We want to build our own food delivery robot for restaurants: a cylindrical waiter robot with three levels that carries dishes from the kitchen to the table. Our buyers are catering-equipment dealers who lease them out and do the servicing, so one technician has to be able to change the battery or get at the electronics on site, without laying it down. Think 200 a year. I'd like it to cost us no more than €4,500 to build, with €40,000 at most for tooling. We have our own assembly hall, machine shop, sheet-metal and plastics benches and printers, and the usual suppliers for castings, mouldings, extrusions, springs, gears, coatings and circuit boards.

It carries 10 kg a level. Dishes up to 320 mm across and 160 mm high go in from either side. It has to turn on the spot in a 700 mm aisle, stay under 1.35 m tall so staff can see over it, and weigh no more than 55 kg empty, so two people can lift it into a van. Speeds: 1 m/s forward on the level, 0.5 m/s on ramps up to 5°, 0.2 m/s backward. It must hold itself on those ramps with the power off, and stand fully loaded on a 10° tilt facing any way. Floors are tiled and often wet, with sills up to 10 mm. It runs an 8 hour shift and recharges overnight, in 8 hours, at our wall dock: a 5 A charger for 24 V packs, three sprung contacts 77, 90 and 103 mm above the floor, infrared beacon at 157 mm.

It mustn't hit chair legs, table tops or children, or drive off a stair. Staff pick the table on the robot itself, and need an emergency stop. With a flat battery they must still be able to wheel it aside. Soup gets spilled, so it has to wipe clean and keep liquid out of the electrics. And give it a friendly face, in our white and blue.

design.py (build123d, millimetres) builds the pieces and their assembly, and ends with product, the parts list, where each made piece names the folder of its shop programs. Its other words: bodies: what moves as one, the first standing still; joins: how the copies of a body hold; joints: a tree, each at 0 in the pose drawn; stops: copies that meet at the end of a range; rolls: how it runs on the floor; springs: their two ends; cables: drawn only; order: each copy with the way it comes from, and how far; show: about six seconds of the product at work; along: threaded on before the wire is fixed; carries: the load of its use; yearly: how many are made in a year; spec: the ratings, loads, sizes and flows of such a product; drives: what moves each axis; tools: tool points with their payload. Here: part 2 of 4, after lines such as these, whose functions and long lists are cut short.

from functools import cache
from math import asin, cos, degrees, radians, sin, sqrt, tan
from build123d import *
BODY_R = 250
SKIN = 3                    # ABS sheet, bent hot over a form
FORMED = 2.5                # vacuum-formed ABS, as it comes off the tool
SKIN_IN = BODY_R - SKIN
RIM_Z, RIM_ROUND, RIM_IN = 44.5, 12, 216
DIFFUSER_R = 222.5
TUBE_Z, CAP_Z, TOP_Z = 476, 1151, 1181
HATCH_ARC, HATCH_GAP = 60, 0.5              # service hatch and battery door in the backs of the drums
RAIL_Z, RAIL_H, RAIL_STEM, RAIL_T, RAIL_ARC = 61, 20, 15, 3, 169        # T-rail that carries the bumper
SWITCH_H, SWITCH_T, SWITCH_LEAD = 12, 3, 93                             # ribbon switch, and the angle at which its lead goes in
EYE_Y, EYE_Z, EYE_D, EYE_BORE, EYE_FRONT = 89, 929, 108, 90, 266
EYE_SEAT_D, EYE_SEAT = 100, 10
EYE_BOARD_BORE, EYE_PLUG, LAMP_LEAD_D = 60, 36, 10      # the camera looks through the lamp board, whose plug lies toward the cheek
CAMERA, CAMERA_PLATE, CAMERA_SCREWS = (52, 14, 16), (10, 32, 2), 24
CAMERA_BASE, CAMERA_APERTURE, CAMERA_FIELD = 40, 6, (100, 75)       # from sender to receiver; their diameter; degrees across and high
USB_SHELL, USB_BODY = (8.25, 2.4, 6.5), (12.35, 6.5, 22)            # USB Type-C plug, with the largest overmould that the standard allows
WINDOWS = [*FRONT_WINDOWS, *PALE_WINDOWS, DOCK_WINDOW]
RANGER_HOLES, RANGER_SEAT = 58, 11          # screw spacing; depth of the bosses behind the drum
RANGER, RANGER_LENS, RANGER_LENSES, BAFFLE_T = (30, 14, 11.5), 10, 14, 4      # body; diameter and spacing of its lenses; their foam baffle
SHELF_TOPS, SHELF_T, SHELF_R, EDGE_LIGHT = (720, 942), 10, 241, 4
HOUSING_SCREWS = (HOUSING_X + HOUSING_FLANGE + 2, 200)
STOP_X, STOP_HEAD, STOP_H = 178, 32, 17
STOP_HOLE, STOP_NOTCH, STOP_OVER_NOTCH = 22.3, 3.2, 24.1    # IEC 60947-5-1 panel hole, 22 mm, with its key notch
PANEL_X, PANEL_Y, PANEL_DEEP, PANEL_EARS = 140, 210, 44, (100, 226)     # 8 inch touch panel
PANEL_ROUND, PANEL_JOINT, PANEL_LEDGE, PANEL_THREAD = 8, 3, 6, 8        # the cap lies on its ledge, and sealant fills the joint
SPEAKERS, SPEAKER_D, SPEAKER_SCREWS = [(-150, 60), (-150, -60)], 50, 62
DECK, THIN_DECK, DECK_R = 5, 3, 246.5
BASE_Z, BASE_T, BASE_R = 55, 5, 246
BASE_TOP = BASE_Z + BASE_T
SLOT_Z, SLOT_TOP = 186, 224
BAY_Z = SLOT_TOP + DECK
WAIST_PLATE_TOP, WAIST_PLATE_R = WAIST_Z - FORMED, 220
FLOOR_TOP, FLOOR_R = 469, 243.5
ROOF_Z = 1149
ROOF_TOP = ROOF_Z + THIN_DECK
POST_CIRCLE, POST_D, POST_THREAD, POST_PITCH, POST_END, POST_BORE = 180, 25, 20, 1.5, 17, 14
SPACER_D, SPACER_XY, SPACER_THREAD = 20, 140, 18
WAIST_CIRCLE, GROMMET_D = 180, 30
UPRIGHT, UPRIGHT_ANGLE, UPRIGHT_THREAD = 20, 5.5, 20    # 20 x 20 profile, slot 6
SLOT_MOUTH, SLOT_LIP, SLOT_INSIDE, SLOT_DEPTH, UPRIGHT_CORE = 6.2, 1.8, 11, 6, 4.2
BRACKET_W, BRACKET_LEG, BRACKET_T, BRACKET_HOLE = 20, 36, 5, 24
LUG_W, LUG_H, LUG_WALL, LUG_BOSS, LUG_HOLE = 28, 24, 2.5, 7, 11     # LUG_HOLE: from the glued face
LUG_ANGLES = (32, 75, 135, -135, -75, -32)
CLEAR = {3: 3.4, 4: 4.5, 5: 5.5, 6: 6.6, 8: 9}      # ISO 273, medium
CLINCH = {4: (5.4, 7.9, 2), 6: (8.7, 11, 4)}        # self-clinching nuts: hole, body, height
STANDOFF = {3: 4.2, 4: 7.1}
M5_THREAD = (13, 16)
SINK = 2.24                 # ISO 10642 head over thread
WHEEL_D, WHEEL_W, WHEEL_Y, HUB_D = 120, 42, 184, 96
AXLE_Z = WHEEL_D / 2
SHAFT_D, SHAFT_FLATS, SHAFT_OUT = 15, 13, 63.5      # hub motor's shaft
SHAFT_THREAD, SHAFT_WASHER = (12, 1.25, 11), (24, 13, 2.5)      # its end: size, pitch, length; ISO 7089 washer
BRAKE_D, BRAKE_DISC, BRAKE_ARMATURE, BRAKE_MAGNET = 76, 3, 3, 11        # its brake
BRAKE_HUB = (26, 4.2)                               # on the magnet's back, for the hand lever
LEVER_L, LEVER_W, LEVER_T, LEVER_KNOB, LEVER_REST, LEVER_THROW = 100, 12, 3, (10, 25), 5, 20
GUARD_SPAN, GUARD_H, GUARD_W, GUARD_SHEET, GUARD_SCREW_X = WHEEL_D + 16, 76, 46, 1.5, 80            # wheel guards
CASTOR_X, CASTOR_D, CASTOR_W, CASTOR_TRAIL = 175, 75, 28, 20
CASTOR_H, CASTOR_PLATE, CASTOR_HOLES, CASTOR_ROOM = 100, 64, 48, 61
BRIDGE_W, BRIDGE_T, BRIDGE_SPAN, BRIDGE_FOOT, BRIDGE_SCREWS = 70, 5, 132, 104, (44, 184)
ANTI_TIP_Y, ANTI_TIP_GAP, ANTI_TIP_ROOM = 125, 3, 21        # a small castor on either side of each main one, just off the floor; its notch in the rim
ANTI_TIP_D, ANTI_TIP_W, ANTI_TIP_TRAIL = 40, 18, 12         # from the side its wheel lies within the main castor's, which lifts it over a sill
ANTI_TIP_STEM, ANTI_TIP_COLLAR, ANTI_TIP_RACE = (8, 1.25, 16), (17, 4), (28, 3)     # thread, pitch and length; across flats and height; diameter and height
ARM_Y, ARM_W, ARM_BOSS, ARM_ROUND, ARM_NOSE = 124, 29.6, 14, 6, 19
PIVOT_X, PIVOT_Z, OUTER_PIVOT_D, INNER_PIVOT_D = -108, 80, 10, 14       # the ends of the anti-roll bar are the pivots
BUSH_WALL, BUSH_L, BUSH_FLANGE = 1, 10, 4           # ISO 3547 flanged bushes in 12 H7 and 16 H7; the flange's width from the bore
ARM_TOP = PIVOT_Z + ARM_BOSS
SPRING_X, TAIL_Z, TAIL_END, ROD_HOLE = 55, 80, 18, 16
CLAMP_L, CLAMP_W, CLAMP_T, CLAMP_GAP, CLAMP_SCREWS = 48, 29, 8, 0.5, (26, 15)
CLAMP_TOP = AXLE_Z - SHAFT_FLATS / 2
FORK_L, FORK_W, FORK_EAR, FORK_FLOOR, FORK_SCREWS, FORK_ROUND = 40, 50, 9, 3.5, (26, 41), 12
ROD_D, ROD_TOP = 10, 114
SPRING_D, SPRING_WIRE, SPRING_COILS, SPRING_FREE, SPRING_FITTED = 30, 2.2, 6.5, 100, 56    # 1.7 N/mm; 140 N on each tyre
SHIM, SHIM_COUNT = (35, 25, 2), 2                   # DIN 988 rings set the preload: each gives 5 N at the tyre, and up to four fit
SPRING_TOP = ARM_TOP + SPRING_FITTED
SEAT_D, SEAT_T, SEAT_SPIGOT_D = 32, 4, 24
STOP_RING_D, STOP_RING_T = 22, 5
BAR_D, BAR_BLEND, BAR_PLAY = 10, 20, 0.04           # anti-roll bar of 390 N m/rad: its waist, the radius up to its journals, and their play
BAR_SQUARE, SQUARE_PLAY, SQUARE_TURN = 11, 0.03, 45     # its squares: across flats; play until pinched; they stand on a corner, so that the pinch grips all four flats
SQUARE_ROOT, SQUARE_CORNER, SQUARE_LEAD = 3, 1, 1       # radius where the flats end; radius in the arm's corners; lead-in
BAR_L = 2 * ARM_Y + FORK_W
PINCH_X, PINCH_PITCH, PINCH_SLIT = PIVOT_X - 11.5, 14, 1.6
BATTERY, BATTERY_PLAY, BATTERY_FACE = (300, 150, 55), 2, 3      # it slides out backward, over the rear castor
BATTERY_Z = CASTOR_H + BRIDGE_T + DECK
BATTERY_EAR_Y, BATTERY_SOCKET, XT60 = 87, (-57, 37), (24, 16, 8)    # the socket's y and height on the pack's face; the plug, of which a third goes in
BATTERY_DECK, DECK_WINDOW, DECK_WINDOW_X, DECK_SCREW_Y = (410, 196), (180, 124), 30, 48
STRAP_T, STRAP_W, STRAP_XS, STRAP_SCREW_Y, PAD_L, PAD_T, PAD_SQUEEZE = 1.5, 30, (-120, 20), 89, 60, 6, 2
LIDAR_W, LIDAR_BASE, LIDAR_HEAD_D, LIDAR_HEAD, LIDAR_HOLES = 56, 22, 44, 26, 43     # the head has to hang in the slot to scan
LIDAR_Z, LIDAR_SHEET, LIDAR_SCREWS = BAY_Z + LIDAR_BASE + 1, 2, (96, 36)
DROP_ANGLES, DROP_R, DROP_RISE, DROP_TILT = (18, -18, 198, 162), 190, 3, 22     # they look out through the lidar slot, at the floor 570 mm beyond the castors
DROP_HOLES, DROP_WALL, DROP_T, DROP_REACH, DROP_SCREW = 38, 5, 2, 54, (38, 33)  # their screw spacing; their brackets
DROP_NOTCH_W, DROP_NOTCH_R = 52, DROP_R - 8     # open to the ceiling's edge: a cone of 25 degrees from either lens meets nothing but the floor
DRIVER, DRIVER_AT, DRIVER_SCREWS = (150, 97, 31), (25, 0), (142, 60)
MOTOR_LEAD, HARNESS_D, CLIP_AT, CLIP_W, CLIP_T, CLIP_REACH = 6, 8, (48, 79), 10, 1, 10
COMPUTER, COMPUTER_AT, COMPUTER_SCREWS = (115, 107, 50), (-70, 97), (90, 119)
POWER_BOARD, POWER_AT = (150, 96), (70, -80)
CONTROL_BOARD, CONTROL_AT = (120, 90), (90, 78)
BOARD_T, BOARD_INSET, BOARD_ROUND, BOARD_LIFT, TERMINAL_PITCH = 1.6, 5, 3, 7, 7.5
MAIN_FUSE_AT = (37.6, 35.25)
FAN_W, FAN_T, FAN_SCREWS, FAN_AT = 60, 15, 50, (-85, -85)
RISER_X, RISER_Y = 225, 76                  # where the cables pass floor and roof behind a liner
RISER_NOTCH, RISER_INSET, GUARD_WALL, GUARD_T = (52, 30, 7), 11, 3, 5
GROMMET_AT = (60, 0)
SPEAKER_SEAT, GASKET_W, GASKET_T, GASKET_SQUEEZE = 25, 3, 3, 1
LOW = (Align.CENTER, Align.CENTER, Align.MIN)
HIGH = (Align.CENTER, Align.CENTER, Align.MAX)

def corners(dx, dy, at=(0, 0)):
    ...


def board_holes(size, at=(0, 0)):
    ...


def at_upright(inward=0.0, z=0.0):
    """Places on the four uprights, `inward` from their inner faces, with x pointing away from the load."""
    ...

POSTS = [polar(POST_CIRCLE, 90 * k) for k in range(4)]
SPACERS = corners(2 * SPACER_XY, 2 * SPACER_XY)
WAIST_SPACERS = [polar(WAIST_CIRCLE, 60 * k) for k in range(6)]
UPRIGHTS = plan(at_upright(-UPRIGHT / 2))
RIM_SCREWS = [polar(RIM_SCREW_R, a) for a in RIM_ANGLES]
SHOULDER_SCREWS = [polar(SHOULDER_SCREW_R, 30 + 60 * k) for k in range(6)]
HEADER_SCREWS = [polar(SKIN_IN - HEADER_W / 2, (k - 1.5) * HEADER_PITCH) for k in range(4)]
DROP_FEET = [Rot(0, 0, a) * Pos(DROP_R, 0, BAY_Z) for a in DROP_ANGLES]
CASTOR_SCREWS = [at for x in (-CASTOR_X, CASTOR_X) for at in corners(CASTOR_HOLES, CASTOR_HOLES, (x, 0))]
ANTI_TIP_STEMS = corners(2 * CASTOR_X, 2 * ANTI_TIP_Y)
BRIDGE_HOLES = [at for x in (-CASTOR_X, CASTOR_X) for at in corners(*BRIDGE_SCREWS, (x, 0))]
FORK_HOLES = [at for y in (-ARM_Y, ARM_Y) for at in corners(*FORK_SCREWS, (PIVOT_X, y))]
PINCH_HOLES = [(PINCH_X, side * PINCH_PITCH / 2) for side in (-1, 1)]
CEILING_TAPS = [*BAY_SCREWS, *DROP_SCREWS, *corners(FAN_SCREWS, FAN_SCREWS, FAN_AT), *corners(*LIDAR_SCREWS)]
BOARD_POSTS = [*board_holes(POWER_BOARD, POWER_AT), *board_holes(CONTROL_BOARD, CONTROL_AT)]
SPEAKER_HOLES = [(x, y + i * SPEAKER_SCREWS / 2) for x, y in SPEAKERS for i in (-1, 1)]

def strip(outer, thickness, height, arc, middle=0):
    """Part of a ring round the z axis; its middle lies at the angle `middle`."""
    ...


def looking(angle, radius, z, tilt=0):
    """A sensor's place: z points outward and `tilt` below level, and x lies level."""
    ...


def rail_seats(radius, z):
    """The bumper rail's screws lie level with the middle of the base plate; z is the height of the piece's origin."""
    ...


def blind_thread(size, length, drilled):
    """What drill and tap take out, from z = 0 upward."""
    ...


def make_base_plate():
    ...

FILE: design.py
@cache
def make_slot_ceiling():
    """Floor of the electronics bay. The fan draws through the slots under it; the air leaves by the outer ones. Lidar and drop sensors look through it."""
    with BuildPart() as plate:
        with BuildSketch():
            Circle(DECK_R)
            Circle(LIDAR_HEAD_D / 2 + 2, mode=Mode.SUBTRACT)
            with Locations([Rot(0, 0, a) * Pos(DECK_R, 0) for a in DROP_ANGLES]):
                RectangleRounded(2 * (DECK_R - DROP_NOTCH_R), DROP_NOTCH_W, 3, mode=Mode.SUBTRACT)
            for k in range(-2, 3):
                with Locations((FAN_AT[0], FAN_AT[1] + 10.5 * k)):
                    SlotOverall(52 - 5 * k * k, 5.5, mode=Mode.SUBTRACT)
            with PolarLocations(212, 4, start_angle=0):
                with GridLocations(11, 0, 2, 1):
                    SlotOverall(60, 5.5, rotation=90, mode=Mode.SUBTRACT)
        extrude(amount=DECK)
        for places, d in ((POSTS, POST_THREAD + 0.3), (CEILING_TAPS, 4), (BOARD_POSTS, STANDOFF[3])):
            with Locations(places):
                Hole(d / 2)
        with Locations([Pos(x, y) * Rot(180, 0, 0) for x, y in SPACERS]):
            CounterSinkHole(CLEAR[6] / 2, 3 * SINK, counter_sink_angle=90)
    return plate.part


@cache
def make_waist_plate():
    with BuildPart() as plate:
        Cylinder(WAIST_PLATE_R, THIN_DECK, align=LOW)
        for places, d in ((SPACERS + WAIST_SPACERS, CLEAR[6]), (SHOULDER_SCREWS, CLINCH[4][0]), ([GROMMET_AT], GROMMET_D)):
            with Locations(places):
                Hole(d / 2)
    return plate.part


ROOF_SCREWS = [(side * y, side * x) for side in (-1, 1) for x, y in HEADER_SCREWS]
NOTCH_X = RISER_X - RISER_INSET + RISER_NOTCH[0] / 2


@cache
def make_floor_plate():
    with BuildPart() as plate:
        with BuildSketch():
            Circle(FLOOR_R)
            with Locations((FLOOR_R, 0), (-FLOOR_R, 0)):        # the tube's cleats pass here
                RectangleRounded(36, LUG_W + 4, 3, mode=Mode.SUBTRACT)
            with Locations(corners(2 * NOTCH_X, 2 * RISER_Y)):
                RectangleRounded(*RISER_NOTCH, mode=Mode.SUBTRACT)
            with PolarLocations(105, 6, start_angle=30):        # lightening holes
                Circle(40, mode=Mode.SUBTRACT)
        extrude(amount=DECK)
        with Locations([(x, y, DECK) for x, y in WAIST_SPACERS]):
            CounterSinkHole(CLEAR[6] / 2, 3 * SINK, counter_sink_angle=90)
        with Locations(UPRIGHTS):
            Hole(CLEAR[5] / 2)
    return plate.part


@cache
def make_roof_plate():
    with BuildPart() as plate:
        with BuildSketch():
            Circle(DECK_R)
            RectangleRounded(PANEL_X + 2, PANEL_Y + 2, 9, mode=Mode.SUBTRACT)
            with Locations((NOTCH_X, RISER_Y), (NOTCH_X, -RISER_Y)):
                RectangleRounded(*RISER_NOTCH, mode=Mode.SUBTRACT)
        extrude(amount=THIN_DECK)
        cleats = [(side * (SKIN_IN - LUG_HOLE), 0) for side in (1, -1)]
        for places, d in ((UPRIGHTS, CLEAR[5]), (cleats + corners(*HOUSING_SCREWS) + corners(*PANEL_EARS), CLEAR[4]), (SPEAKER_HOLES, STANDOFF[3]), (ROOF_SCREWS, 4)):
            with Locations(places):
                Hole(d / 2)
    return plate.part


@cache
def make_riser_guard():
    """Lines a notch where the cables pass a plate's edge."""
    length, width, corner = RISER_NOTCH
    with BuildPart() as guard:
        with BuildSketch():
            RectangleRounded(length, width, corner)
            RectangleRounded(length - 2 * GUARD_WALL, width - 2 * GUARD_WALL, corner - GUARD_WALL, mode=Mode.SUBTRACT)
            with Locations((RISER_X + 1 - NOTCH_X, 0)):
                Rectangle(length, 2 * width, align=(Align.MIN, Align.CENTER), mode=Mode.SUBTRACT)
        extrude(amount=GUARD_T)
    return guard.part


POST_H, POST_RELIEF = SLOT_TOP - SLOT_Z, (17.6, 3)


@cache
def make_post():
    """Hollow, so that the cables cross the lidar slot unseen; M20 x 1.5 at both ends."""
    half, tip, neck = POST_H / 2, POST_H / 2 + POST_END, POST_RELIEF[0] / 2
    with BuildPart() as post:
        with BuildSketch(Plane.XZ):
            Polygon((POST_BORE / 2, 0), (POST_D / 2, 0), (POST_D / 2, half), (neck, half), (neck, half + POST_RELIEF[1]), (POST_THREAD / 2, half + POST_RELIEF[1]),
                    (POST_THREAD / 2, tip - 1), (POST_THREAD / 2 - 1, tip), (POST_BORE / 2 + 0.5, tip), (POST_BORE / 2, tip - 0.5), align=None)
        revolve(axis=Axis.Z)
        mirror(about=Plane.XY)
    return post.part


def pillar(d, length, through=False):
    """A round pillar, tapped M6 at both ends or right through."""
    with BuildPart() as part:
        Cylinder(d / 2, length, align=LOW)
        chamfer(part.edges().filter_by(GeomType.CIRCLE), 0.5)
        if through:
            Hole(3)
        else:
            with Locations(Pos(0, 0, 0), Pos(0, 0, length) * Rot(180, 0, 0)):
                add(blind_thread(6, SPACER_THREAD, SPACER_THREAD + 3), mode=Mode.SUBTRACT)
    return part.part


@cache
def make_lower_spacer():
    return pillar(SPACER_D, SLOT_Z - DECK - BASE_TOP)


@cache
def make_bay_spacer():
    return pillar(SPACER_D, WAIST_PLATE_TOP - THIN_DECK - BAY_Z)


@cache
def make_waist_spacer():
    return pillar(SPACER_D, FLOOR_TOP - DECK - WAIST_PLATE_TOP, through=True)


def upright_outline():
    """One side of the slotted profile, turned four times."""
    a, lip, floor = UPRIGHT / 2, UPRIGHT / 2 - SLOT_LIP, UPRIGHT / 2 - SLOT_DEPTH
    half = [(floor, floor - 1.1), (SLOT_INSIDE / 2 + 1.1, SLOT_INSIDE / 2), (lip, SLOT_INSIDE / 2), (lip, SLOT_MOUTH / 2), (a, SLOT_MOUTH / 2), (a, a - 0.8)]
    side = [(x, -y) for x, y in half[::-1]] + half
    return [(x * c - y * s, x * s + y * c) for c, s in ((1, 0), (0, 1), (-1, 0), (0, -1)) for x, y in side]


@cache
def make_upright():
    length = ROOF_Z - FLOOR_TOP
    with BuildPart() as upright:
        with BuildSketch():
            Polygon(*upright_outline(), align=None)
            Circle(UPRIGHT_CORE / 2, mode=Mode.SUBTRACT)
        extrude(amount=length)
        with Locations(Pos(0, 0, 0), Pos(0, 0, length) * Rot(180, 0, 0)):
            Cylinder(2.5, UPRIGHT_THREAD, align=LOW, mode=Mode.SUBTRACT)
    return upright.part


def bent_section(points, thickness):
    """Section of a bent sheet whose middle runs through the points; the inner radius is one thickness."""
    with BuildSketch(Plane.XZ) as section:
        with BuildLine():
            FilletPolyline(*points, radius=1.5 * thickness)
        trace(line_width=thickness)
    return section.sketch


def hat(foot, span, height, thickness):
    """Middle line of a top hat: feet on z = 0 out to `foot`, `span` wide and `height` high inside."""
    t = thickness / 2
    half = [(span / 2 + t, height + t), (span / 2 + t, t), (foot, t)]
    return [(-x, z) for x, z in half[::-1]] + half


BRACKET_LINE = [(-BRACKET_LEG, -BRACKET_T / 2), (-BRACKET_T / 2, -BRACKET_T / 2), (-BRACKET_T / 2, -BRACKET_LEG)]
BRACKET_SEAT = Pos(-BRACKET_T, 0, -BRACKET_HOLE) * Rot(0, -90, 0)
BRIDGE_LINE = hat(BRIDGE_FOOT, BRIDGE_SPAN, CASTOR_H - BASE_TOP, BRIDGE_T)
STRAP_H = BATTERY[2] + PAD_T - PAD_SQUEEZE
STRAP_LINE = hat(STRAP_SCREW_Y + 8, BATTERY[1] + BATTERY_PLAY, STRAP_H, STRAP_T)
LIDAR_LINE = hat(LIDAR_SCREWS[0] / 2 + 8, LIDAR_W + 8, LIDAR_Z - BAY_Z, LIDAR_SHEET)
GUARD_LINE = hat(GUARD_SCREW_X + 7, GUARD_SPAN, GUARD_H, GUARD_SHEET)
DROP_SEAT = looking(0, 0, DROP_RISE, DROP_TILT)
DROP_TAPS = [DROP_SEAT * Pos(side * DROP_HOLES / 2, 0) for side in (1, -1)]


@cache
def make_shelf_bracket():
    with BuildPart() as bracket:
        extrude(bent_section(BRACKET_LINE, BRACKET_T), BRACKET_W / 2, both=True)
        with Locations((-BRACKET_HOLE, 0, 0)):
            Hole(2)
        with Locations(BRACKET_SEAT):
            CounterSinkHole(CLEAR[5] / 2, 2.5 * SINK, counter_sink_angle=90)
    return bracket.part


@cache
def make_castor_bridge():
    with BuildPart() as bridge:
        extrude(bent_section(BRIDGE_LINE, BRIDGE_T), BRIDGE_W / 2, both=True)
        for places, d in ((corners(CASTOR_HOLES, CASTOR_HOLES), CLINCH[6][0]), (corners(*BRIDGE_SCREWS[::-1]), CLEAR[5]), ([(DECK_SCREW_Y, 0), (-DECK_SCREW_Y, 0)], 5)):
            with Locations(places):
                Hole(d / 2)
    return bridge.part


@cache
def make_battery_strap():
    with BuildPart() as strap:
        extrude(bent_section(STRAP_LINE, STRAP_T), STRAP_W / 2, both=True)
        with Locations((STRAP_SCREW_Y, 0), (-STRAP_SCREW_Y, 0)):
            Hole(CLEAR[4] / 2)
    return strap.part


@cache
def make_battery_pad():
    with BuildPart() as pad:
        Box(PAD_L, STRAP_W - 2, PAD_T, align=HIGH)
    return pad.part


@cache
def make_lidar_bracket():
    with BuildPart() as bracket:
        extrude(bent_section(LIDAR_LINE, LIDAR_SHEET), LIDAR_W / 2, both=True)
        for places, d in ((corners(LIDAR_HOLES, LIDAR_HOLES), CLEAR[3]), (corners(*LIDAR_SCREWS), CLEAR[4])):
            with Locations(places):
                Hole(d / 2)
    return bracket.part


@cache
def make_drop_bracket():
    """Hood that closes a notch of the ceiling from above; its back wall goes down into the notch, and carries the sensor level with the plate."""
    heel, crown = -DROP_RISE * tan(radians(DROP_TILT)), (DROP_SEAT * Pos(0, RANGER[1] / 2 + DROP_T + 1)).position
    with BuildPart() as room:
        with BuildSketch(Plane.XZ):
            Polygon((heel, 0), (DROP_REACH - DROP_T, 0), (crown.X, crown.Z - DROP_T), align=None)
        extrude(amount=DROP_NOTCH_W / 2, both=True)
        split(bisect_by=Plane(DROP_SEAT).offset(DROP_WALL))
    with BuildPart() as bracket:
        with BuildSketch(Plane.XZ):
            Polygon((heel, 0), (DROP_REACH, 0), (DROP_REACH, DROP_T), (crown.X, crown.Z), align=None)
        extrude(amount=DROP_NOTCH_W / 2 + DROP_T, both=True)
        with BuildSketch():
            with Locations((DROP_SCREW[0], 0)):
                SlotCenterToCenter(2 * DROP_SCREW[1], 12, rotation=90)
        extrude(amount=2 * DROP_T)
        add(room.part, mode=Mode.SUBTRACT)
        with Locations(DROP_SEAT):
            Box(DROP_NOTCH_W - 0.6, RANGER[1] - 2, DROP_WALL, align=LOW)
            Box(RANGER[0] + 0.6, RANGER[1] + 0.6, 2 * RANGER[2], mode=Mode.SUBTRACT)
        with Locations([(DROP_SCREW[0], side * DROP_SCREW[1]) for side in (1, -1)]):
            Hole(CLEAR[4] / 2)
        with Locations(DROP_TAPS):
            Cylinder(0.9, DROP_WALL, align=LOW, mode=Mode.SUBTRACT)
    return bracket.part


@cache
def make_wheel_guard():
    """Keeps the harness, which is clipped on top of it, off the tyre.."""
    with BuildPart() as guard:
        extrude(bent_section(GUARD_LINE, GUARD_SHEET), GUARD_W / 2, both=True)
        with Locations((GUARD_SCREW_X, 0), (-GUARD_SCREW_X, 0)):
            Hole(CLEAR[4] / 2)
        with Locations((CLIP_AT[0], 0)):
            Hole(CLINCH[4][0] / 2)
    return guard.part


# ---------------------------------------------------------------- suspension

CLAMP_FACE = CLAMP_TOP + CLAMP_GAP
HUB_SIDE = WHEEL_W / 2                              # these run along the shaft, from the middle of the wheel
BRAKE_Z = HUB_SIDE + BRAKE_DISC + BRAKE_ARMATURE
LEVER_Z = BRAKE_Z + BRAKE_MAGNET
WHEEL_SPACER_Z, SHAFT_WASHER_Z = LEVER_Z + BRAKE_HUB[1], WHEEL_Y - ARM_Y + ARM_W / 2

WHEEL_SPACER = (28, SHAFT_D + 0.25, SHAFT_WASHER_Z - ARM_W - WHEEL_SPACER_Z)


def arm_outline():
    """The arm from the side, in the robot's x and z."""
    belly, nose, tip = PIVOT_Z - ARM_BOSS, PIVOT_X - ARM_NOSE, SPRING_X + TAIL_END
    with BuildSketch() as outline:
        Polygon((nose, ARM_TOP), (nose, belly), (-CLAMP_L / 2 - 12, belly), (-CLAMP_L / 2, CLAMP_FACE), (CLAMP_L / 2, CLAMP_FACE),
                (CLAMP_L / 2 + 8, TAIL_Z), (tip, TAIL_Z), (tip, ARM_TOP), align=None)
        fillet([v for v in outline.vertices() if PIVOT_X < v.X < tip and v.Y > CLAMP_FACE], ARM_ROUND + 3)
        fillet([v for v in outline.vertices() if not nose + 1 < v.X < tip - 1], 2)
    return outline.sketch


@cache
def make_arm():
    """Serves both sides. Its slit nose is pinched on the anti-roll bar's square. The motor's shaft lies in the groove on one flat, and the cap presses on the other."""
    with BuildPart() as arm:
        extrude(Plane.XZ * arm_outline(), ARM_W / 2, both=True)
        with BuildSketch(Plane.XZ):
            with Locations((PIVOT_X, PIVOT_Z)):
                RectangleRounded(BAR_SQUARE, BAR_SQUARE, SQUARE_CORNER, rotation=SQUARE_TURN)
                Rectangle(ARM_NOSE, PINCH_SLIT, align=(Align.MAX, Align.CENTER))
        extrude(amount=ARM_W / 2, both=True, mode=Mode.SUBTRACT)
        with Locations([Pos(PIVOT_X, side * ARM_W / 2, PIVOT_Z) * Rot(90 * side, 0, 0) for side in (1, -1)]):
            Cone(BAR_SQUARE / 2 + SQUARE_LEAD, BAR_SQUARE / 2 - SQUARE_LEAD, 2 * SQUARE_LEAD, align=LOW, mode=Mode.SUBTRACT)
        with Locations([(x, y, ARM_TOP) for x, y in PINCH_HOLES]):
            CounterBoreHole(2.5, CLEAR[5] / 2, ARM_BOSS)
        with Locations((0, 0, AXLE_Z)):
            Box(SHAFT_D + 0.1, ARM_W, SHAFT_FLATS, mode=Mode.SUBTRACT)
        with Locations((SPRING_X, 0, ARM_TOP)):
            Hole(ROD_HOLE / 2)
        with Locations([(x, y, CLAMP_FACE) for x, y in corners(*CLAMP_SCREWS)]):
            add(blind_thread(5, *M5_THREAD), mode=Mode.SUBTRACT)
    return arm.part


SQUARE_END, SQUARE_START = ARM_Y + ARM_W / 2 - 0.3, ARM_Y - ARM_W / 2 - SQUARE_ROOT      # these run along the bar, from its middle
JOURNAL_START, JOURNAL_R, TIP_R = ARM_Y - FORK_W / 2 - 1, (INNER_PIVOT_D - BAR_PLAY) / 2, (OUTER_PIVOT_D - BAR_PLAY) / 2
BLEND_START = JOURNAL_START - sqrt(BAR_BLEND ** 2 - (BAR_BLEND + BAR_D / 2 - JOURNAL_R) ** 2)


@cache
def make_anti_roll_bar():
    """Lies on the pivots' axis, so its waist only twists: the arms rise together over a sill, and resist roll.
    Each thick end turns in the two bushes of a fork, and carries an arm on the square between them."""
    end = BAR_L / 2
    with BuildPart() as flats:
        with BuildSketch(Plane.XY.offset(SQUARE_START)):
            Circle(INNER_PIVOT_D)
            Rectangle(BAR_SQUARE - SQUARE_PLAY, BAR_SQUARE - SQUARE_PLAY, mode=Mode.SUBTRACT)
        extrude(amount=end - SQUARE_START)
        fillet(flats.edges().group_by(Axis.Z)[0].filter_by(GeomType.LINE), SQUARE_ROOT)
    with BuildPart() as bar:
        with BuildSketch(Plane.XZ):
            with BuildLine():
                Polyline((JOURNAL_R, JOURNAL_START), (JOURNAL_R, SQUARE_END - SQUARE_LEAD), (JOURNAL_R - SQUARE_LEAD, SQUARE_END), (TIP_R, SQUARE_END),
                         (TIP_R, end - 0.5), (TIP_R - 0.5, end), (0, end), (0, 0), (BAR_D / 2, 0), (BAR_D / 2, BLEND_START))
                RadiusArc((BAR_D / 2, BLEND_START), (JOURNAL_R, JOURNAL_START), BAR_BLEND)
            make_face()
        revolve(axis=Axis.Z)
        add(flats.part, mode=Mode.SUBTRACT)
        mirror(about=Plane.XY)
    return bar.part


@cache
def make_shaft_cap():
    with BuildPart() as cap:
        with BuildSketch():
            RectangleRounded(CLAMP_L, CLAMP_W, 3)
        extrude(amount=CLAMP_T)
        with Locations([Pos(x, y) * Rot(180, 0, 0) for x, y in corners(*CLAMP_SCREWS)]):
            CounterSinkHole(CLEAR[5] / 2, 2.5 * SINK, counter_sink_angle=90)
    return cap.part


@cache
def make_wheel_spacer():
    """Sets the track: the shaft's nut draws its shoulder, the brake's magnet and this ring against the arm.
    Ring, washer and nut go over the motor's lead before its contacts are pushed into their plug."""
    return ring(*WHEEL_SPACER)


FORK_AXIS = PIVOT_Z - BASE_TOP
OUTER_SEAT_D, INNER_SEAT_D = OUTER_PIVOT_D + 2 * BUSH_WALL, INNER_PIVOT_D + 2 * BUSH_WALL


def fork_outline():
    with BuildSketch() as outline:
        with Locations((0, FORK_AXIS + FORK_ROUND)):
            Rectangle(FORK_L, FORK_AXIS + FORK_ROUND, align=(Align.CENTER, Align.MAX))
        fillet(outline.vertices().group_by(Axis.Y)[-1], FORK_ROUND)
    return outline.sketch


@cache
def make_pivot_fork():
    """Serves both sides; the ear with the larger bush lies toward +y. The flanges of both bushes face the arm."""
    with BuildPart() as fork:
        extrude(Plane.XZ * fork_outline(), FORK_W / 2, both=True)
        with Locations((0, 0, FORK_FLOOR)):
            Box(FORK_L, FORK_W - 2 * FORK_EAR, 2 * FORK_AXIS, align=LOW, mode=Mode.SUBTRACT)
        with Locations(Pos(0, FORK_W / 2, FORK_AXIS) * Rot(-90, 0, 0)):
            CounterBoreHole(OUTER_SEAT_D / 2, INNER_SEAT_D / 2, FORK_EAR)
        chamfer([e for face in fork.faces().filter_by(Plane.XZ) if abs(face.center().Y) > FORK_W / 2 - 1 for e in face.inner_wires()[0].edges()], 0.4)
        with Locations(corners(*FORK_SCREWS)):
            add(blind_thread(5, *M5_THREAD), mode=Mode.SUBTRACT)
    return fork.part


@cache
def make_spring_rod():
    return pillar(ROD_D, ROD_TOP - BASE_TOP)


SEAT_L = SPRING_TOP + SHIM_COUNT * SHIM[2] + SEAT_T - ROD_TOP


@cache
def make_spring_seat():
    with BuildPart() as seat:
        Cylinder(SEAT_SPIGOT_D / 2, SEAT_L, align=LOW)
        chamfer(seat.edges().sort_by(Axis.Z)[0], 1)
        with Locations((0, 0, SEAT_L)):
            Cylinder(SEAT_D / 2, SEAT_T, align=HIGH)
        Hole(CLEAR[6] / 2)
    return seat.part


def ring(outer, inner, height):
    with BuildPart() as part:
        Cylinder(outer / 2, height, align=LOW)
        Hole(inner / 2)
    return part.part


@cache
def make_spring():
    return ring(SPRING_D, SPRING_D - 2 * SPRING_WIRE, SPRING_FITTED)


@cache
def make_stop_ring():
    return ring(STOP_RING_D, ROD_D - 0.5, STOP_RING_T)


@cache
def make_speaker_gasket():
    return ring(SPEAKER_D, SPEAKER_D - 2 * GASKET_W, GASKET_T)


# ---------------------------------------------------------------- circuit boards

def bare_board(size):
    with BuildPart() as board:
        with BuildSketch():
            RectangleRounded(*size, BOARD_ROUND)
            with Locations(board_holes(size)):
                Circle(1.6, mode=Mode.SUBTRACT)
        extrude(amount=BOARD_T)
    return board.part


@cache
def make_power_board():
    with BuildPart() as board:
        add(bare_board(POWER_BOARD))
        with Locations(MAIN_FUSE_AT):       # peg of the fuse holder
            Hole(1.2)
    return board.part


@cache
def make_control_board():
    return bare_board(CONTROL_BOARD)


EYE_BOARD_D = EYE_SEAT_D - 0.5


@cache
def make_eye_board():
    with BuildPart() as board:
        Cylinder(EYE_BOARD_D / 2, BOARD_T, align=LOW)
        Hole(EYE_BOARD_BORE / 2)
    return board.part


# ---------------------------------------------------------------- bought units

def turned(*points):
    with BuildPart() as part:
        with BuildSketch(Plane.XZ):
            Polygon(*points, align=None)
        revolve(axis=Axis.Z)
    return part.part


BEARING_6002 = (15, 20.4, 20.5, 32, 9)      # bore, over the inner ring, inside the seals, outside, width; balls and seals are one with the outer ring
HUB_BEARINGS = (-17, 10)


@cache
def make_hub_stator():
    """Hollow shaft, wound stack and encoder board of the hub motor."""
    with BuildPart() as stator:
        with Locations((0, 0, HUB_BEARINGS[0])):
            Cylinder(SHAFT_D / 2, HUB_SIDE + SHAFT_OUT - SHAFT_THREAD[2] - HUB_BEARINGS[0], align=LOW)
            Cylinder(SHAFT_THREAD[0] / 2, HUB_SIDE + SHAFT_OUT - HUB_BEARINGS[0], align=LOW)
        chamfer(stator.edges().sort_by(Axis.Z)[-1], 0.8)
        with Locations([(0, side * (SHAFT_FLATS / 2 + 2), BRAKE_Z) for side in (1, -1)]):
            Box(SHAFT_D, 4, SHAFT_OUT, align=LOW, mode=Mode.SUBTRACT)
        with Locations((0, 0, HUB_BEARINGS[0] + BEARING_6002[4])):
            Cylinder(9.5, HUB_BEARINGS[1] - HUB_BEARINGS[0] - BEARING_6002[4], align=LOW)
        Cylinder(24, 5)
        with BuildSketch():
            Circle(27)
            with PolarLocations(33, 27):
                Rectangle(14, 5)
            Circle(22, mode=Mode.SUBTRACT)
        extrude(amount=11, both=True)
        with Locations((0, 0, 6)):
            Cylinder(19, 1.6)
        Cylinder(3.5, HUB_SIDE + SHAFT_OUT, align=LOW, mode=Mode.SUBTRACT)
    return stator.part


@cache
def make_hub_rotor():
    """The wheel's drum with its 30 magnets."""
    r, seat = HUB_D / 2, BEARING_6002[3] / 2
    with BuildPart() as rotor:
        add(turned((0, 1.5 - HUB_SIDE), (30, 1.5 - HUB_SIDE), (30, 0.5 - HUB_SIDE), (41, 0.5 - HUB_SIDE), (41, 2 - HUB_SIDE), (43, 2 - HUB_SIDE), (43, -HUB_SIDE), (r, -HUB_SIDE),
                   (r, 17), (r - 4.5, 17), (r - 4.5, -15), (seat + 3, -15), (seat + 3, -8), (seat, -8), (seat, -17), (seat - 3, -17), (seat - 3, -17.6), (0, -17.6)))
        with PolarLocations(r - 5.5, 30):
            Box(3, 7.5, 22)
    return rotor.part


@cache
def make_hub_cover():
    r, seat = HUB_D / 2, BEARING_6002[3] / 2
    return turned((8, HUB_SIDE), (8, 19.6), (seat - 3, 19.6), (seat - 3, 19), (seat, 19), (seat, 10), (seat + 3, 10), (seat + 3, 17), (r, 17), (r, HUB_SIDE))


@cache
def make_brake_disc():
    """Friction ring on the hub's cover.."""
    return ring(BRAKE_D, BRAKE_D - 24, BRAKE_DISC - 0.2)


@cache
def make_brake_armature():
    """Springs press it on the disc."""
    return ring(BRAKE_D, 2 * SHAFT_D, BRAKE_ARMATURE)


@cache
def make_brake_magnet():
    """Coil, springs, and the lever's cam, detent and switch."""
    with BuildPart() as magnet:
        Cylinder(BRAKE_D / 2, BRAKE_MAGNET, align=LOW)
        chamfer(magnet.edges().sort_by(Axis.Z)[-1], 1)
        with Locations((0, 0, BRAKE_MAGNET + BRAKE_HUB[1])):
            Cylinder(BRAKE_HUB[0] / 2, BRAKE_HUB[1], align=HIGH)
            Cylinder(BRAKE_HUB[0] / 2 + 2, BRAKE_HUB[1] - LEVER_T - 0.1, align=HIGH)
        with BuildSketch():
            Circle(SHAFT_D / 2)
            Rectangle(SHAFT_D, SHAFT_FLATS, mode=Mode.INTERSECT)
        extrude(amount=BRAKE_MAGNET + BRAKE_HUB[1], mode=Mode.SUBTRACT)
    return magnet.part


@cache
def make_brake_lever():
    """Hand release. Its knob lies behind the wheel, just inside the rim."""
    with BuildPart() as lever:
        with BuildSketch():
            Circle(BRAKE_HUB[0] / 2 + 8)
            with Locations((LEVER_L / 2, 0)):
                SlotCenterToCenter(LEVER_L, LEVER_W)
        extrude(amount=LEVER_T)
        Hole(BRAKE_HUB[0] / 2 + 0.05)
        with Locations((LEVER_L, 0)):
            Cylinder(LEVER_KNOB[0] / 2, LEVER_KNOB[1], align=HIGH)
        fillet(lever.edges().sort_by(Axis.Z)[0], 2)
    return lever.part


def p_clip(d):
    """What it holds runs along x; the screw is at the origin."""
    r = d / 2 + CLIP_T
    with BuildPart() as clip:
        with BuildSketch(Plane.YZ):
            with Locations((CLIP_REACH, r)):
                Circle(r)
            with Locations((-CLIP_W / 2, 0)):
                Rectangle(CLIP_REACH + CLIP_W / 2, 2 * CLIP_T, align=Align.MIN)
            with Locations((CLIP_REACH, r)):
                Circle(d / 2, mode=Mode.SUBTRACT)
        extrude(amount=CLIP_W / 2, both=True)
        Hole(CLEAR[4] / 2)
    return clip.part


@cache
def make_lead_clip():
    """Holds a motor's lead, so that only the bend before it moves."""
    return p_clip(MOTOR_LEAD)


@cache
def make_harness_clip():
    return p_clip(HARNESS_D)


HUB_TRIM, TRIM_BOSS, TRIM_SPOKES, TRIM_SPOKE_W = (60, 44, 1.5), 20, 6, 5


@cache
def make_hub_trim():
    """Bright ring on spokes, with the dark hub between them."""
    with BuildPart() as trim:
        add(ring(*HUB_TRIM))
        Cylinder(TRIM_BOSS / 2, HUB_TRIM[2], align=LOW)
        with PolarLocations((TRIM_BOSS + HUB_TRIM[1]) / 4, TRIM_SPOKES, start_angle=90):
            Box(TRIM_BOSS, TRIM_SPOKE_W, HUB_TRIM[2], align=LOW)
    return trim.part


@cache
def make_bearing_inner():
    return ring(BEARING_6002[1], BEARING_6002[0], BEARING_6002[4])


@cache
def make_bearing_outer():
    return ring(BEARING_6002[3], BEARING_6002[2], BEARING_6002[4])


def tyre(outer, inner, width, shoulder):
    with BuildPart() as part:
        Cylinder(outer / 2, width)
        fillet(part.edges().filter_by(GeomType.CIRCLE), shoulder)
        Hole(inner / 2)
    return part.part


@cache
def make_tyre():
    return tyre(WHEEL_D, HUB_D, WHEEL_W - 2, 10)


@cache
def make_castor_plate():
    """Top plate, ball race and king pin; z = 0 is the floor."""
    with BuildPart() as plate:
        with BuildSketch(Plane.XY.offset(CASTOR_H)):
            RectangleRounded(CASTOR_PLATE, CASTOR_PLATE, 6)
            with Locations(corners(CASTOR_HOLES, CASTOR_HOLES)):
                Circle(CLEAR[6] / 2, mode=Mode.SUBTRACT)
        extrude(amount=-3)
        add(turned((0, 97), (22, 97), (22, 91), (6, 91), (6, 85.9), (13, 85.9), (13, 83), (0, 83)))
    return plate.part


@cache
def make_castor_fork():
    axle, inside = CASTOR_D / 2, CASTOR_W / 2 + 0.2
    with BuildPart() as fork:
        with BuildSketch(Plane.XZ):
            Polygon((-18, 88), (CASTOR_TRAIL - 9, axle - 4), (CASTOR_TRAIL + 10, axle), (18, 88), align=None)
            with Locations((CASTOR_TRAIL, axle)):
                Circle(10)
        extrude(amount=inside + 2.5, both=True)
        Box(200, 2 * inside, 200, mode=Mode.SUBTRACT)
        with Locations((0, 0, 86)):
            add(ring(50, 12.1, 4.95))
        with Locations(Pos(CASTOR_TRAIL, 0, axle) * Rot(90, 0, 0)):
            Cylinder(4, 2 * inside + 9)
    return fork.part


@cache
def make_castor_wheel():
    half = CASTOR_W / 2
    return turned((4.04, -half), (14, -half), (14, -6), (25, -6), (25, 1 - half), (28, 1 - half), (28, half - 1), (25, half - 1), (25, 6), (14, 6), (14, half), (4.04, half))


@cache
def make_castor_tyre():
    return tyre(CASTOR_D, 56, CASTOR_W - 2, 6)


ANTI_TIP_AXLE = ANTI_TIP_GAP + ANTI_TIP_D / 2
ANTI_TIP_CROWN = BASE_Z - ANTI_TIP_COLLAR[1] - ANTI_TIP_RACE[1]


@cache
def make_anti_tip_stem():
    """Threaded stem, spanner collar, ball race and king pin."""
    (size, _, length), race, z = ANTI_TIP_STEM, ANTI_TIP_RACE[0] / 2, ANTI_TIP_CROWN
    with BuildPart() as stem:
        with BuildSketch(Plane.XY.offset(BASE_Z)):
            RegularPolygon(ANTI_TIP_COLLAR[0] / 2, 6, major_radius=False)
        extrude(amount=-ANTI_TIP_COLLAR[1])
        with Locations((0, 0, BASE_Z)):
            Cylinder(size / 2, length, align=LOW)
        chamfer(stem.edges().sort_by(Axis.Z)[-1], 0.8)
        add(turned((0, z + ANTI_TIP_RACE[1]), (race, z + ANTI_TIP_RACE[1]), (race, z), (4, z), (4, z - 3.1), (7, z - 3.1), (7, z - 4.5), (0, z - 4.5)))
    return stem.part


@cache
def make_anti_tip_fork():
    inside, crown = ANTI_TIP_W / 2 + 0.3, ANTI_TIP_CROWN - 3
    with BuildPart() as fork:
        with BuildSketch(Plane.XZ):
            Polygon((-9, crown), (ANTI_TIP_TRAIL - 5, ANTI_TIP_AXLE - 3), (ANTI_TIP_TRAIL + 6, ANTI_TIP_AXLE), (9, crown), align=None)
            with Locations((ANTI_TIP_TRAIL, ANTI_TIP_AXLE)):
                Circle(6)
        extrude(amount=inside + 2, both=True)
        Box(200, 2 * inside, 200, mode=Mode.SUBTRACT)
        with Locations((0, 0, crown)):
            add(ring(ANTI_TIP_RACE[0] + 2, 8.1, 2.95))
        with Locations(Pos(ANTI_TIP_TRAIL, 0, ANTI_TIP_AXLE) * Rot(90, 0, 0)):
            Cylinder(2.5, 2 * inside + 6)
    return fork.part


@cache
def make_anti_tip_wheel():
    return tyre(ANTI_TIP_D, 5.2, ANTI_TIP_W, 4)


@cache
def bush(bore):
    r = bore / 2
    return turned((r, 0), (r + BUSH_FLANGE, 0), (r + BUSH_FLANGE, BUSH_WALL), (r + BUSH_WALL, BUSH_WALL), (r + BUSH_WALL, BUSH_L), (r, BUSH_L))


def plug_body(tight=0.0):
    """The two chamfers key it."""
    with BuildPart() as plug:
        Box(XT60[0], XT60[1] - tight, XT60[2] - tight, align=(Align.MIN, Align.CENTER, Align.CENTER))
        chamfer(plug.edges().filter_by(Axis.X).group_by(Axis.Y)[0], 2.5)
    return plug.part


@cache
def make_battery():
    """Its nose has a lead-in; its face has two ears, a handle and the socket."""
    length, _, height = BATTERY
    with BuildPart() as battery:
        Box(*BATTERY, align=LOW)
        chamfer(battery.faces().sort_by(Axis.X)[0].edges(), 5)
        with BuildSketch(Plane.YZ.offset(length / 2)):
            RectangleRounded(2 * BATTERY_EAR_Y + BRACKET_W, height, 4, align=(Align.CENTER, Align.MIN))
            with Locations([(side * BATTERY_EAR_Y, BRACKET_HOLE) for side in (1, -1)]):
                Circle(CLEAR[4] / 2, mode=Mode.SUBTRACT)
        extrude(amount=BATTERY_FACE)
        with BuildSketch(Plane.XY.offset(height / 2)):
            with Locations((length / 2, 0)):
                RectangleRounded(72, 90, 12)
                RectangleRounded(56, 74, 4, mode=Mode.SUBTRACT)
        extrude(amount=6, both=True)
        with Locations((length / 2 + BATTERY_FACE - XT60[0] / 3, *BATTERY_SOCKET)):
            add(plug_body(0.04), mode=Mode.SUBTRACT)
    return battery.part


@cache
def make_battery_plug():
    return plug_body()


@cache
def make_lidar_base():
    with BuildPart() as base:
        with BuildSketch():
            RectangleRounded(LIDAR_W, LIDAR_W, 6)
        extrude(amount=LIDAR_BASE)
        with Locations(corners(LIDAR_HOLES, LIDAR_HOLES)):
            Cylinder(1.5, 8, align=LOW, mode=Mode.SUBTRACT)
        with Locations((0, 0, LIDAR_BASE)):
            add(turned((0, 0), (8, 0), (8, 6), (11, 6), (11, 9), (0, 9)))
        with Locations((-LIDAR_W / 2, 0, 8)):
            Box(8, 14, 7)
    return base.part


@cache
def make_lidar_head():
    r, height = LIDAR_HEAD_D / 2, LIDAR_HEAD
    with BuildPart() as head:
        add(turned((8.04, 0.05), (r, 0.05), (r, height - 2), (r - 2, height), (0, height), (0, 9.5), (11.5, 9.5), (11.5, 5.95), (8.04, 5.95)))
        with Locations([Pos(-r, y, height - 8) * Rot(0, 90, 0) for y in (6, -6)]):
            Cylinder(4, 8, mode=Mode.SUBTRACT)
    return head.part


RANGER_SOCKET = (16, 10, 8)


def range_sensor(holes):
    """Looks along +z from its mounting face, whose screws lie `holes` apart; the bus plugs into the socket on its back."""
    with BuildPart() as ranger:
        Box(holes + 8, 16, 2, align=HIGH)
        with Locations((holes / 2, 0), (-holes / 2, 0)):
            Hole(1.2)
        Box(*RANGER, align=LOW)
        with Locations([(side * RANGER_LENSES / 2, 0, RANGER[2]) for side in (1, -1)]):
            Hole(RANGER_LENS / 2, 1)
        with Locations((0, 0, -2)):
            Box(*RANGER_SOCKET, align=HIGH)
    return ranger.part


@cache
def make_ranger():
    return range_sensor(RANGER_HOLES)


@cache
def make_drop_sensor():
    return range_sensor(DROP_HOLES)


@cache
def make_camera():
    """Looks along +z from its mounting face, which has the socket."""
    with BuildPart() as camera:
        with BuildSketch():
            RectangleRounded(*CAMERA_PLATE[:2], 3)
        extrude(amount=CAMERA_PLATE[2])
        with GridLocations(0, CAMERA_SCREWS, 1, 2):
            Hole(1.2)
        with BuildSketch():
            SlotOverall(*CAMERA[:2])
        extrude(amount=CAMERA[2])
        with Locations([(side * CAMERA_BASE / 2, 0, CAMERA[2]) for side in (1, -1)]):
            Hole(CAMERA_APERTURE / 2, 0.5)
        with BuildSketch():
            SlotOverall(USB_SHELL[0] - 0.04, USB_SHELL[1] - 0.04)
        extrude(amount=USB_SHELL[2], mode=Mode.SUBTRACT)
    return camera.part


@cache
def make_camera_plug():
    with BuildPart() as plug:
        with BuildSketch():
            RectangleRounded(*USB_BODY[:2], 2)
        extrude(amount=-USB_BODY[2])
        with BuildSketch():
            SlotOverall(*USB_SHELL[:2])
        extrude(amount=USB_SHELL[2])
    return plug.part


SHELF_LIGHT_ARC = 93.5
WAIST_LIGHT_R, WAIST_LIGHT_ARC = DIFFUSER_R - SKIN - 1, 352


@cache
def make_shelf_light():
    return strip(SHELF_R + EDGE_LIGHT, EDGE_LIGHT, SHELF_T, SHELF_LIGHT_ARC)


@cache
def make_waist_light():
    return strip(WAIST_LIGHT_R, 3, 10, WAIST_LIGHT_ARC)


@cache
def make_ribbon_switch():
    return strip(BODY_R + RAIL_T + SWITCH_T, SWITCH_T, SWITCH_H, RAIL_ARC)


DRIVER_PLUGS, MOTOR_PLUG, DRIVER_PLUG_OUT = {"supply": (-12, 20), "can": (12, 20)}, (50, 12), 10     # y and z on its rear wall; x and z on its sides
COMPUTER_PLUGS = {"supply": (1, -36), "usb": (1, 0), "panel": (1, 36), "lidar": (-1, -30), "left camera": (-1, 0), "right camera": (-1, 26)}     # end wall and y
COMPUTER_PLUG_Z = 24


@cache
def make_motor_driver():
    length, width, height = DRIVER
    with BuildPart() as driver:
        Box(length, width, 3, align=LOW)
        with Locations(corners(*DRIVER_SCREWS)):
            Hole(CLEAR[4] / 2)
        Box(length - 20, width, height, align=LOW)
        with Locations([(length / 2 - 10, y, z) for y, z in DRIVER_PLUGS.values()]):
            Box(2 * DRIVER_PLUG_OUT, 18, 14)
        with Locations((MOTOR_PLUG[0], 0, MOTOR_PLUG[1])):
            Box(22, width + 2 * DRIVER_PLUG_OUT, 14)
    return driver.part


@cache
def make_computer():
    length, width, height = COMPUTER
    with BuildPart() as computer:
        Box(length - 10, COMPUTER_SCREWS[1] + 10, 3, align=LOW)
        with Locations(corners(*COMPUTER_SCREWS)):
            Hole(CLEAR[4] / 2)
        Box(*COMPUTER, align=LOW)
        with Locations((0, 0, height)):
            with GridLocations(0, 9, 1, 11):
                Box(length, 5, 10, align=HIGH, mode=Mode.SUBTRACT)
        with Locations([(way * length / 2, y, COMPUTER_PLUG_Z) for way, y in COMPUTER_PLUGS.values()]):
            Box(4, 16, 12)
    return computer.part


@cache
def make_fan():
    with BuildPart() as fan:
        with BuildSketch():
            RectangleRounded(FAN_W, FAN_W, 4)
            Circle(FAN_W / 2 - 1.5, mode=Mode.SUBTRACT)
            with Locations(corners(FAN_SCREWS, FAN_SCREWS)):
                Circle(CLEAR[4] / 2, mode=Mode.SUBTRACT)
        extrude(amount=FAN_T)
        with Locations((0, 0, FAN_T)):
            Cylinder(12, FAN_T - 2, align=HIGH)
            Box(FAN_W, 3, 2, align=HIGH)
        with Locations((0, 0, 7)):
            with PolarLocations(19, 7):
                Box(16, 11, 1, rotation=(40, 0, 0))
    return fan.part


@cache
def make_touch_panel():
    """z = 0 is the underside of its ears, whose bushes take screws from below."""
    top = TOP_Z - ROOF_TOP
    with BuildPart() as panel:
        with BuildSketch(Plane.XY.offset(top)):
            RectangleRounded(PANEL_X, PANEL_Y, PANEL_ROUND)
        extrude(amount=-PANEL_DEEP)
        with BuildSketch(Plane.XY.offset(top - FORMED)):
            RectangleRounded(PANEL_X + 2 * PANEL_LEDGE, PANEL_Y + 2 * PANEL_LEDGE, PANEL_ROUND + PANEL_LEDGE)
        extrude(amount=-2)
        with BuildSketch():
            RectangleRounded(PANEL_EARS[0] + 14, PANEL_EARS[1] + 14, 4)
        extrude(amount=2)
        with Locations(corners(*PANEL_EARS)):
            Cylinder(4, PANEL_THREAD, align=LOW)
            Cylinder(2, PANEL_THREAD, align=LOW, mode=Mode.SUBTRACT)
        with Locations((0, 0, top)):
            Box(108, 172, 0.5, align=HIGH, mode=Mode.SUBTRACT)
        with Locations(corners(PANEL_X, 2 * RISER_Y)):
            with Locations((0, 0, 12)):
                Box(6, 36, 12)
    return panel.part


GASKET_Z = TOP_Z - FORMED - GASKET_T + GASKET_SQUEEZE


@cache
def make_speaker():
    """z = 0 is the underside of its flange."""
    r, rim = SPEAKER_D / 2, GASKET_Z - ROOF_Z - SPEAKER_SEAT
    with BuildPart() as speaker:
        with BuildSketch():
            SlotOverall(SPEAKER_SCREWS + 10, 12)
            with Locations((SPEAKER_SCREWS / 2, 0), (-SPEAKER_SCREWS / 2, 0)):
                Circle(CLEAR[3] / 2, mode=Mode.SUBTRACT)
            Circle(r - 1, mode=Mode.SUBTRACT)
        extrude(amount=2)
        add(turned((0, -18), (14, -18), (14, -8), (r, 0), (r, rim), (r - GASKET_W, rim), (r - GASKET_W, 1), (8, -5), (0, -3)))
    return speaker.part


BUTTON_THREAD, BUTTON_BLOCK, BUTTON_DEEP, TAB_PITCH = 10, 13, 18, 6     # short-body switches, as far behind the panel as their tabs reach


def contact_block(d):
    """Contacts and their two 2.8 mm tabs."""
    with BuildPart() as block:
        with Locations((0, 0, -BUTTON_THREAD)):
            Cylinder(d / 2, BUTTON_BLOCK - BUTTON_THREAD, align=HIGH)
        with Locations([(0, side * TAB_PITCH / 2, -BUTTON_BLOCK) for side in (1, -1)]):
            Box(2.8, 0.5, BUTTON_DEEP - BUTTON_BLOCK, align=HIGH)
    return block.part


@cache
def make_stop_button():
    r = STOP_HEAD / 2
    with BuildPart() as button:
        add(turned((0, -BUTTON_THREAD), (11, -BUTTON_THREAD), (11, 0), (14, 0), (14, 3), (9, 3), (9, 8), (r, 9), (r, STOP_H), (0, STOP_H)))
        fillet(button.edges().sort_by(Axis.Z)[-1], 5)
        with BuildSketch():     # key against the twist that releases it
            with Locations((STOP_OVER_NOTCH - STOP_HOLE / 2 - STOP_NOTCH, 0)):
                SlotOverall(2 * STOP_NOTCH - 0.4, STOP_NOTCH - 0.4)
        extrude(amount=-2)
        add(contact_block(20))
    return button.part


@cache
def make_push_button():
    with BuildPart() as button:
        add(turned((0, -BUTTON_THREAD), (8, -BUTTON_THREAD), (8, 0), (9, 0), (9, 1), (8, 1.6), (6, 1.6), (6, 1), (0, 1)))
        add(contact_block(14))
    return button.part


@cache
def make_grommet():
    """Its collar keeps spills out of the electronics bay."""
    hole = GROMMET_D / 2
    return turned((12, -2), (hole + 1, -2), (hole + 1, 0), (hole, 0), (hole, THIN_DECK), (hole + 3, THIN_DECK), (hole + 3, THIN_DECK + 6), (12, THIN_DECK + 6))


@cache
def make_slot_nut():
    """For slot 6; x = 0 is the profile's face."""
    with BuildPart() as nut:
        with BuildSketch():
            half = [(0.5, 2.95), (SLOT_LIP, 2.95), (SLOT_LIP, 5.2), (3.4, 5.2), (5, 3.6)]
            Polygon(*[(x, -y) for x, y in half], *half[::-1], align=None)
        extrude(amount=6, both=True)
        with Locations(Rot(0, 90, 0)):
            Hole(2.5)
    return nut.part


# ---------------------------------------------------------------- standard parts

@cache
def screw(standard, size, length):
    r = size / 2
    head = {"ISO7380": [(0.95 * size, 0), (0.95 * size, 0.08 * size), (0.86 * size, 0.22 * size), (0.38 * size, 0.55 * size), (0, 0.55 * size)],
            "ISO4762": [(0.75 * size + 0.5, 0), (0.75 * size + 0.5, size), (0, size)],
            "ISO7045": [(size, 0), (size, 0.4 * size), (0.55 * size, 0.8 * size), (0, 0.8 * size)],
            "TAPPING": [(0.95 * size, 0), (0.95 * size, 0.45 * size), (0.6 * size, 0.8 * size), (0, 0.8 * size)],
            "ISO10642": [(SINK * r, 0), (0, 0)]}[standard]
    if (standard, size) == ("ISO7380", 6):
        head = [(min(x, 5.25), z) for x, z in head]
    neck = (r, (1 - SINK) * r) if standard == "ISO10642" else (r, 0)
    with BuildPart() as part:
        add(turned((0, -length), (0.8 * r, -length), (r, 0.2 * r - length), neck, *head))
        with BuildSketch(Plane.XY.offset(head[-1][1])):
            RegularPolygon(0.31 * size, 6, major_radius=False)
        extrude(amount=-0.35 * size, mode=Mode.SUBTRACT)
    return part.part


@cache
def nut(size, flats, height):
    with BuildPart() as part:
        with BuildSketch():
            RegularPolygon(flats / 2, 6, major_radius=False)
            Circle(size / 2, mode=Mode.SUBTRACT)
        extrude(amount=height)
    return part.part


@cache
def lock_nut():
    with BuildPart() as part:
        add(nut(8, 13, 6.8))
        add(turned((4, 6.8), (6.1, 6.8), (5.2, 9.2), (4, 9.2)))
    return part.part

@cache
def clinch_nut(size):
    shank, body, height = CLINCH[size]
    return turned((size / 2, -0.9), (shank / 2, -0.9), (shank / 2, 0), (body / 2, 0), (body / 2, height), (size / 2, height))


@cache
def standoff(size, length):
    return ring(STANDOFF[size], size, length)


@cache
def set_screw(size, length):
    with BuildPart() as part:
        add(turned((0, -length), (0.38 * size, -length), (size / 2, 0.12 * size - length), (size / 2, 0), (0, 0)))
        with BuildSketch():
            RegularPolygon(size / 4, 6, major_radius=False)
        extrude(amount=-size / 2, mode=Mode.SUBTRACT)
    return part.part


# ---------------------------------------------------------------- where the copies stand

DOWN, UP = Rot(180, 0, 0), Rot(0, 0, 0)


def at(places, z, turn=UP):
    return [Pos(x, y, z) * turn for x, y in places]


def on_drum(angle, z, shims=0):
    return looking(angle, SKIN_IN - shims * SKIN, z)


def lugs(z, angles=LUG_ANGLES, turn=UP):
    return [Rot(0, 0, a) * Pos(SKIN_IN - LUG_HOLE, 0, z) * turn for a in angles]


def jambs(z, opening, height):
    return [Rot(0, 0, s * HATCH_ARC / 2) * Pos(0, 0, z + opening / 2) * Rot(90 + 90 * s, 0, 0) * Pos(0, 0, -height / 2) for s in SIDES.values()]


SIDES = {"left": -1, "right": 1}
ENDS = {"front": -1, "rear": 1}
HUBS = [Pos(0, s * WHEEL_Y, AXLE_Z) * Rot(90 * s, 0, 0) for s in SIDES.values()]
LEVERS = [p * Pos(0, 0, LEVER_Z + 0.05) * Rot(0, 0, -s * LEVER_REST) for p, s in zip(HUBS, SIDES.values())]
CASTORS = [Pos(e * CASTOR_X, 0) * Rot(0, 0, 90 - 90 * e) for e in ENDS.values()]
CASTOR_AXLES = [p * Pos(CASTOR_TRAIL, 0, CASTOR_D / 2) * Rot(90, 0, 0) for p in CASTORS]
ANTI_TIPS = [Pos(x, y) * Rot(0, 0, 180 * (x > 0)) for x, y in ANTI_TIP_STEMS]
ANTI_TIP_AXLES = [p * Pos(ANTI_TIP_TRAIL, 0, ANTI_TIP_AXLE) * Rot(90, 0, 0) for p in ANTI_TIPS]
PIVOTS = [Pos(PIVOT_X, s * ARM_Y, PIVOT_Z) * Rot(-90 * s, 0, 0) for s in SIDES.values()]
BUSH_SEAT = Pos(0, 0, FORK_W / 2 - FORK_EAR - BUSH_WALL)
EYES = [Pos(-EYE_FRONT, s * EYE_Y, EYE_Z) * Rot(0, -90, 0) * Rot(0, 0, -90 * s) for s in SIDES.values()]
RANGERS = [on_drum(*w) * Pos(0, 0, -RANGER_SEAT) for w in WINDOWS]
SHIMS = [(a, z, k) for a, z, count in WINDOWS for k in range(count)]
BRACKETS = [p for z in SHELF_TOPS for p in at_upright(0, z - SHELF_T)]
SLOT_NUTS = [p for z in SHELF_TOPS for p in at_upright(0, z - SHELF_T - BRACKET_HOLE)]
CLEATS = lugs(ROOF_Z, (0, 180), DOWN)
DROP_SENSORS = [p * DROP_SEAT for p in DROP_FEET]
BATTERY_BRACKETS = [Pos(BATTERY[0] / 2, s * BATTERY_EAR_Y, BATTERY_Z) * Rot(0, 90, 0) for s in SIDES.values()]
BATTERY_PLUG = Pos(BATTERY[0] / 2 + BATTERY_FACE - XT60[0] / 3, BATTERY_SOCKET[0], BATTERY_Z + BATTERY_SOCKET[1])
LIDAR_AT = Pos(0, 0, LIDAR_Z) * Rot(0, 0, -90) * DOWN
RAIL_SEATS = rail_seats(BODY_R + RAIL_T, 0)
GUARDS = [Rot(0, 0, a) * Pos(NOTCH_X, s * RISER_Y, z) for a, z in ((0, FLOOR_TOP - GUARD_T), (180, FLOOR_TOP - GUARD_T), (0, ROOF_Z)) for s in SIDES.values()]
QUARTER = Rot(0, 0, 90)
BOARD_Z = BAY_Z + BOARD_LIFT

if __name__ == "__main__":
    assembly = Compound(children=[
        Pos(0, 0, BASE_Z) * make_base_plate(),  # Base plate-1
        *[p * standoff(4, BASE_TOP - RIM_Z - FORMED) for p in at(RIM_SCREWS, BASE_TOP, DOWN)],  # Rim standoff
        *[Pos(e * CASTOR_X, 0, BASE_TOP) * QUARTER * make_castor_bridge() for e in ENDS.values()],  # Castor bridge
        *[p * clinch_nut(6) for p in at(CASTOR_SCREWS, CASTOR_H + BRIDGE_T)],  # Castor nut
        *[p * make_castor_plate() for p in CASTORS],  # Castor plate
        *[p * make_castor_fork() for p in CASTORS],  # Castor fork
        *[p * make_castor_wheel() for p in CASTOR_AXLES],  # Castor wheel
        *[p * make_castor_tyre() for p in CASTOR_AXLES],  # Castor tyre
        *[p * screw("ISO7380", 6, 12) for p in at(CASTOR_SCREWS, CASTOR_H - 3, DOWN)],  # Castor screw
        *[p * screw("ISO7380", 5, 10) for p in at(BRIDGE_HOLES, BASE_TOP + BRIDGE_T)],  # Bridge screw
        *[p * make_anti_tip_stem() for p in ANTI_TIPS],  # Anti-tip castor stem
        *[p * make_anti_tip_fork() for p in ANTI_TIPS],  # Anti-tip castor fork
        *[p * make_anti_tip_wheel() for p in ANTI_TIP_AXLES],  # Anti-tip castor wheel
        *[p * lock_nut() for p in at(ANTI_TIP_STEMS, BASE_TOP)],  # Stem nut

        *[Pos(PIVOT_X, s * ARM_Y, BASE_TOP) * Rot(0, 0, 90 + 90 * s) * make_pivot_fork() for s in SIDES.values()],  # Pivot fork
        *[p * screw("ISO4762", 5, 16) for p in at(FORK_HOLES, BASE_Z, DOWN)],  # Fork screw
        *[Pos(0, s * ARM_Y) * make_arm() for s in SIDES.values()],  # Arm
        *[p * BUSH_SEAT * bush(OUTER_PIVOT_D) for p in PIVOTS],  # Bush
        *[p * DOWN * BUSH_SEAT * bush(INNER_PIVOT_D) for p in PIVOTS],  # Inner bush
        *[p * make_hub_stator() for p in HUBS],  # Hub stator
        *[p * Pos(0, 0, z) * make_bearing_inner() for p in HUBS for z in HUB_BEARINGS],  # Hub bearing inner ring
        *[p * Pos(0, 0, z) * make_bearing_outer() for p in HUBS for z in HUB_BEARINGS],  # Hub bearing outer ring
        *[p * make_hub_rotor() for p in HUBS],  # Hub rotor
        *[p * make_hub_cover() for p in HUBS],  # Hub cover
        *[p * Pos(0, 0, -HUB_SIDE) * make_hub_trim() for p in HUBS],  # Hub trim
        *[p * make_tyre() for p in HUBS],  # Tyre
        *[p * Pos(0, 0, HUB_SIDE) * make_brake_disc() for p in HUBS],  # Brake disc
        *[p * Pos(0, 0, BRAKE_Z - BRAKE_ARMATURE) * make_brake_armature() for p in HUBS],  # Brake armature
        *[p * Pos(0, 0, BRAKE_Z) * make_brake_magnet() for p in HUBS],  # Brake magnet
        *[p * make_brake_lever() for p in LEVERS],  # Brake lever
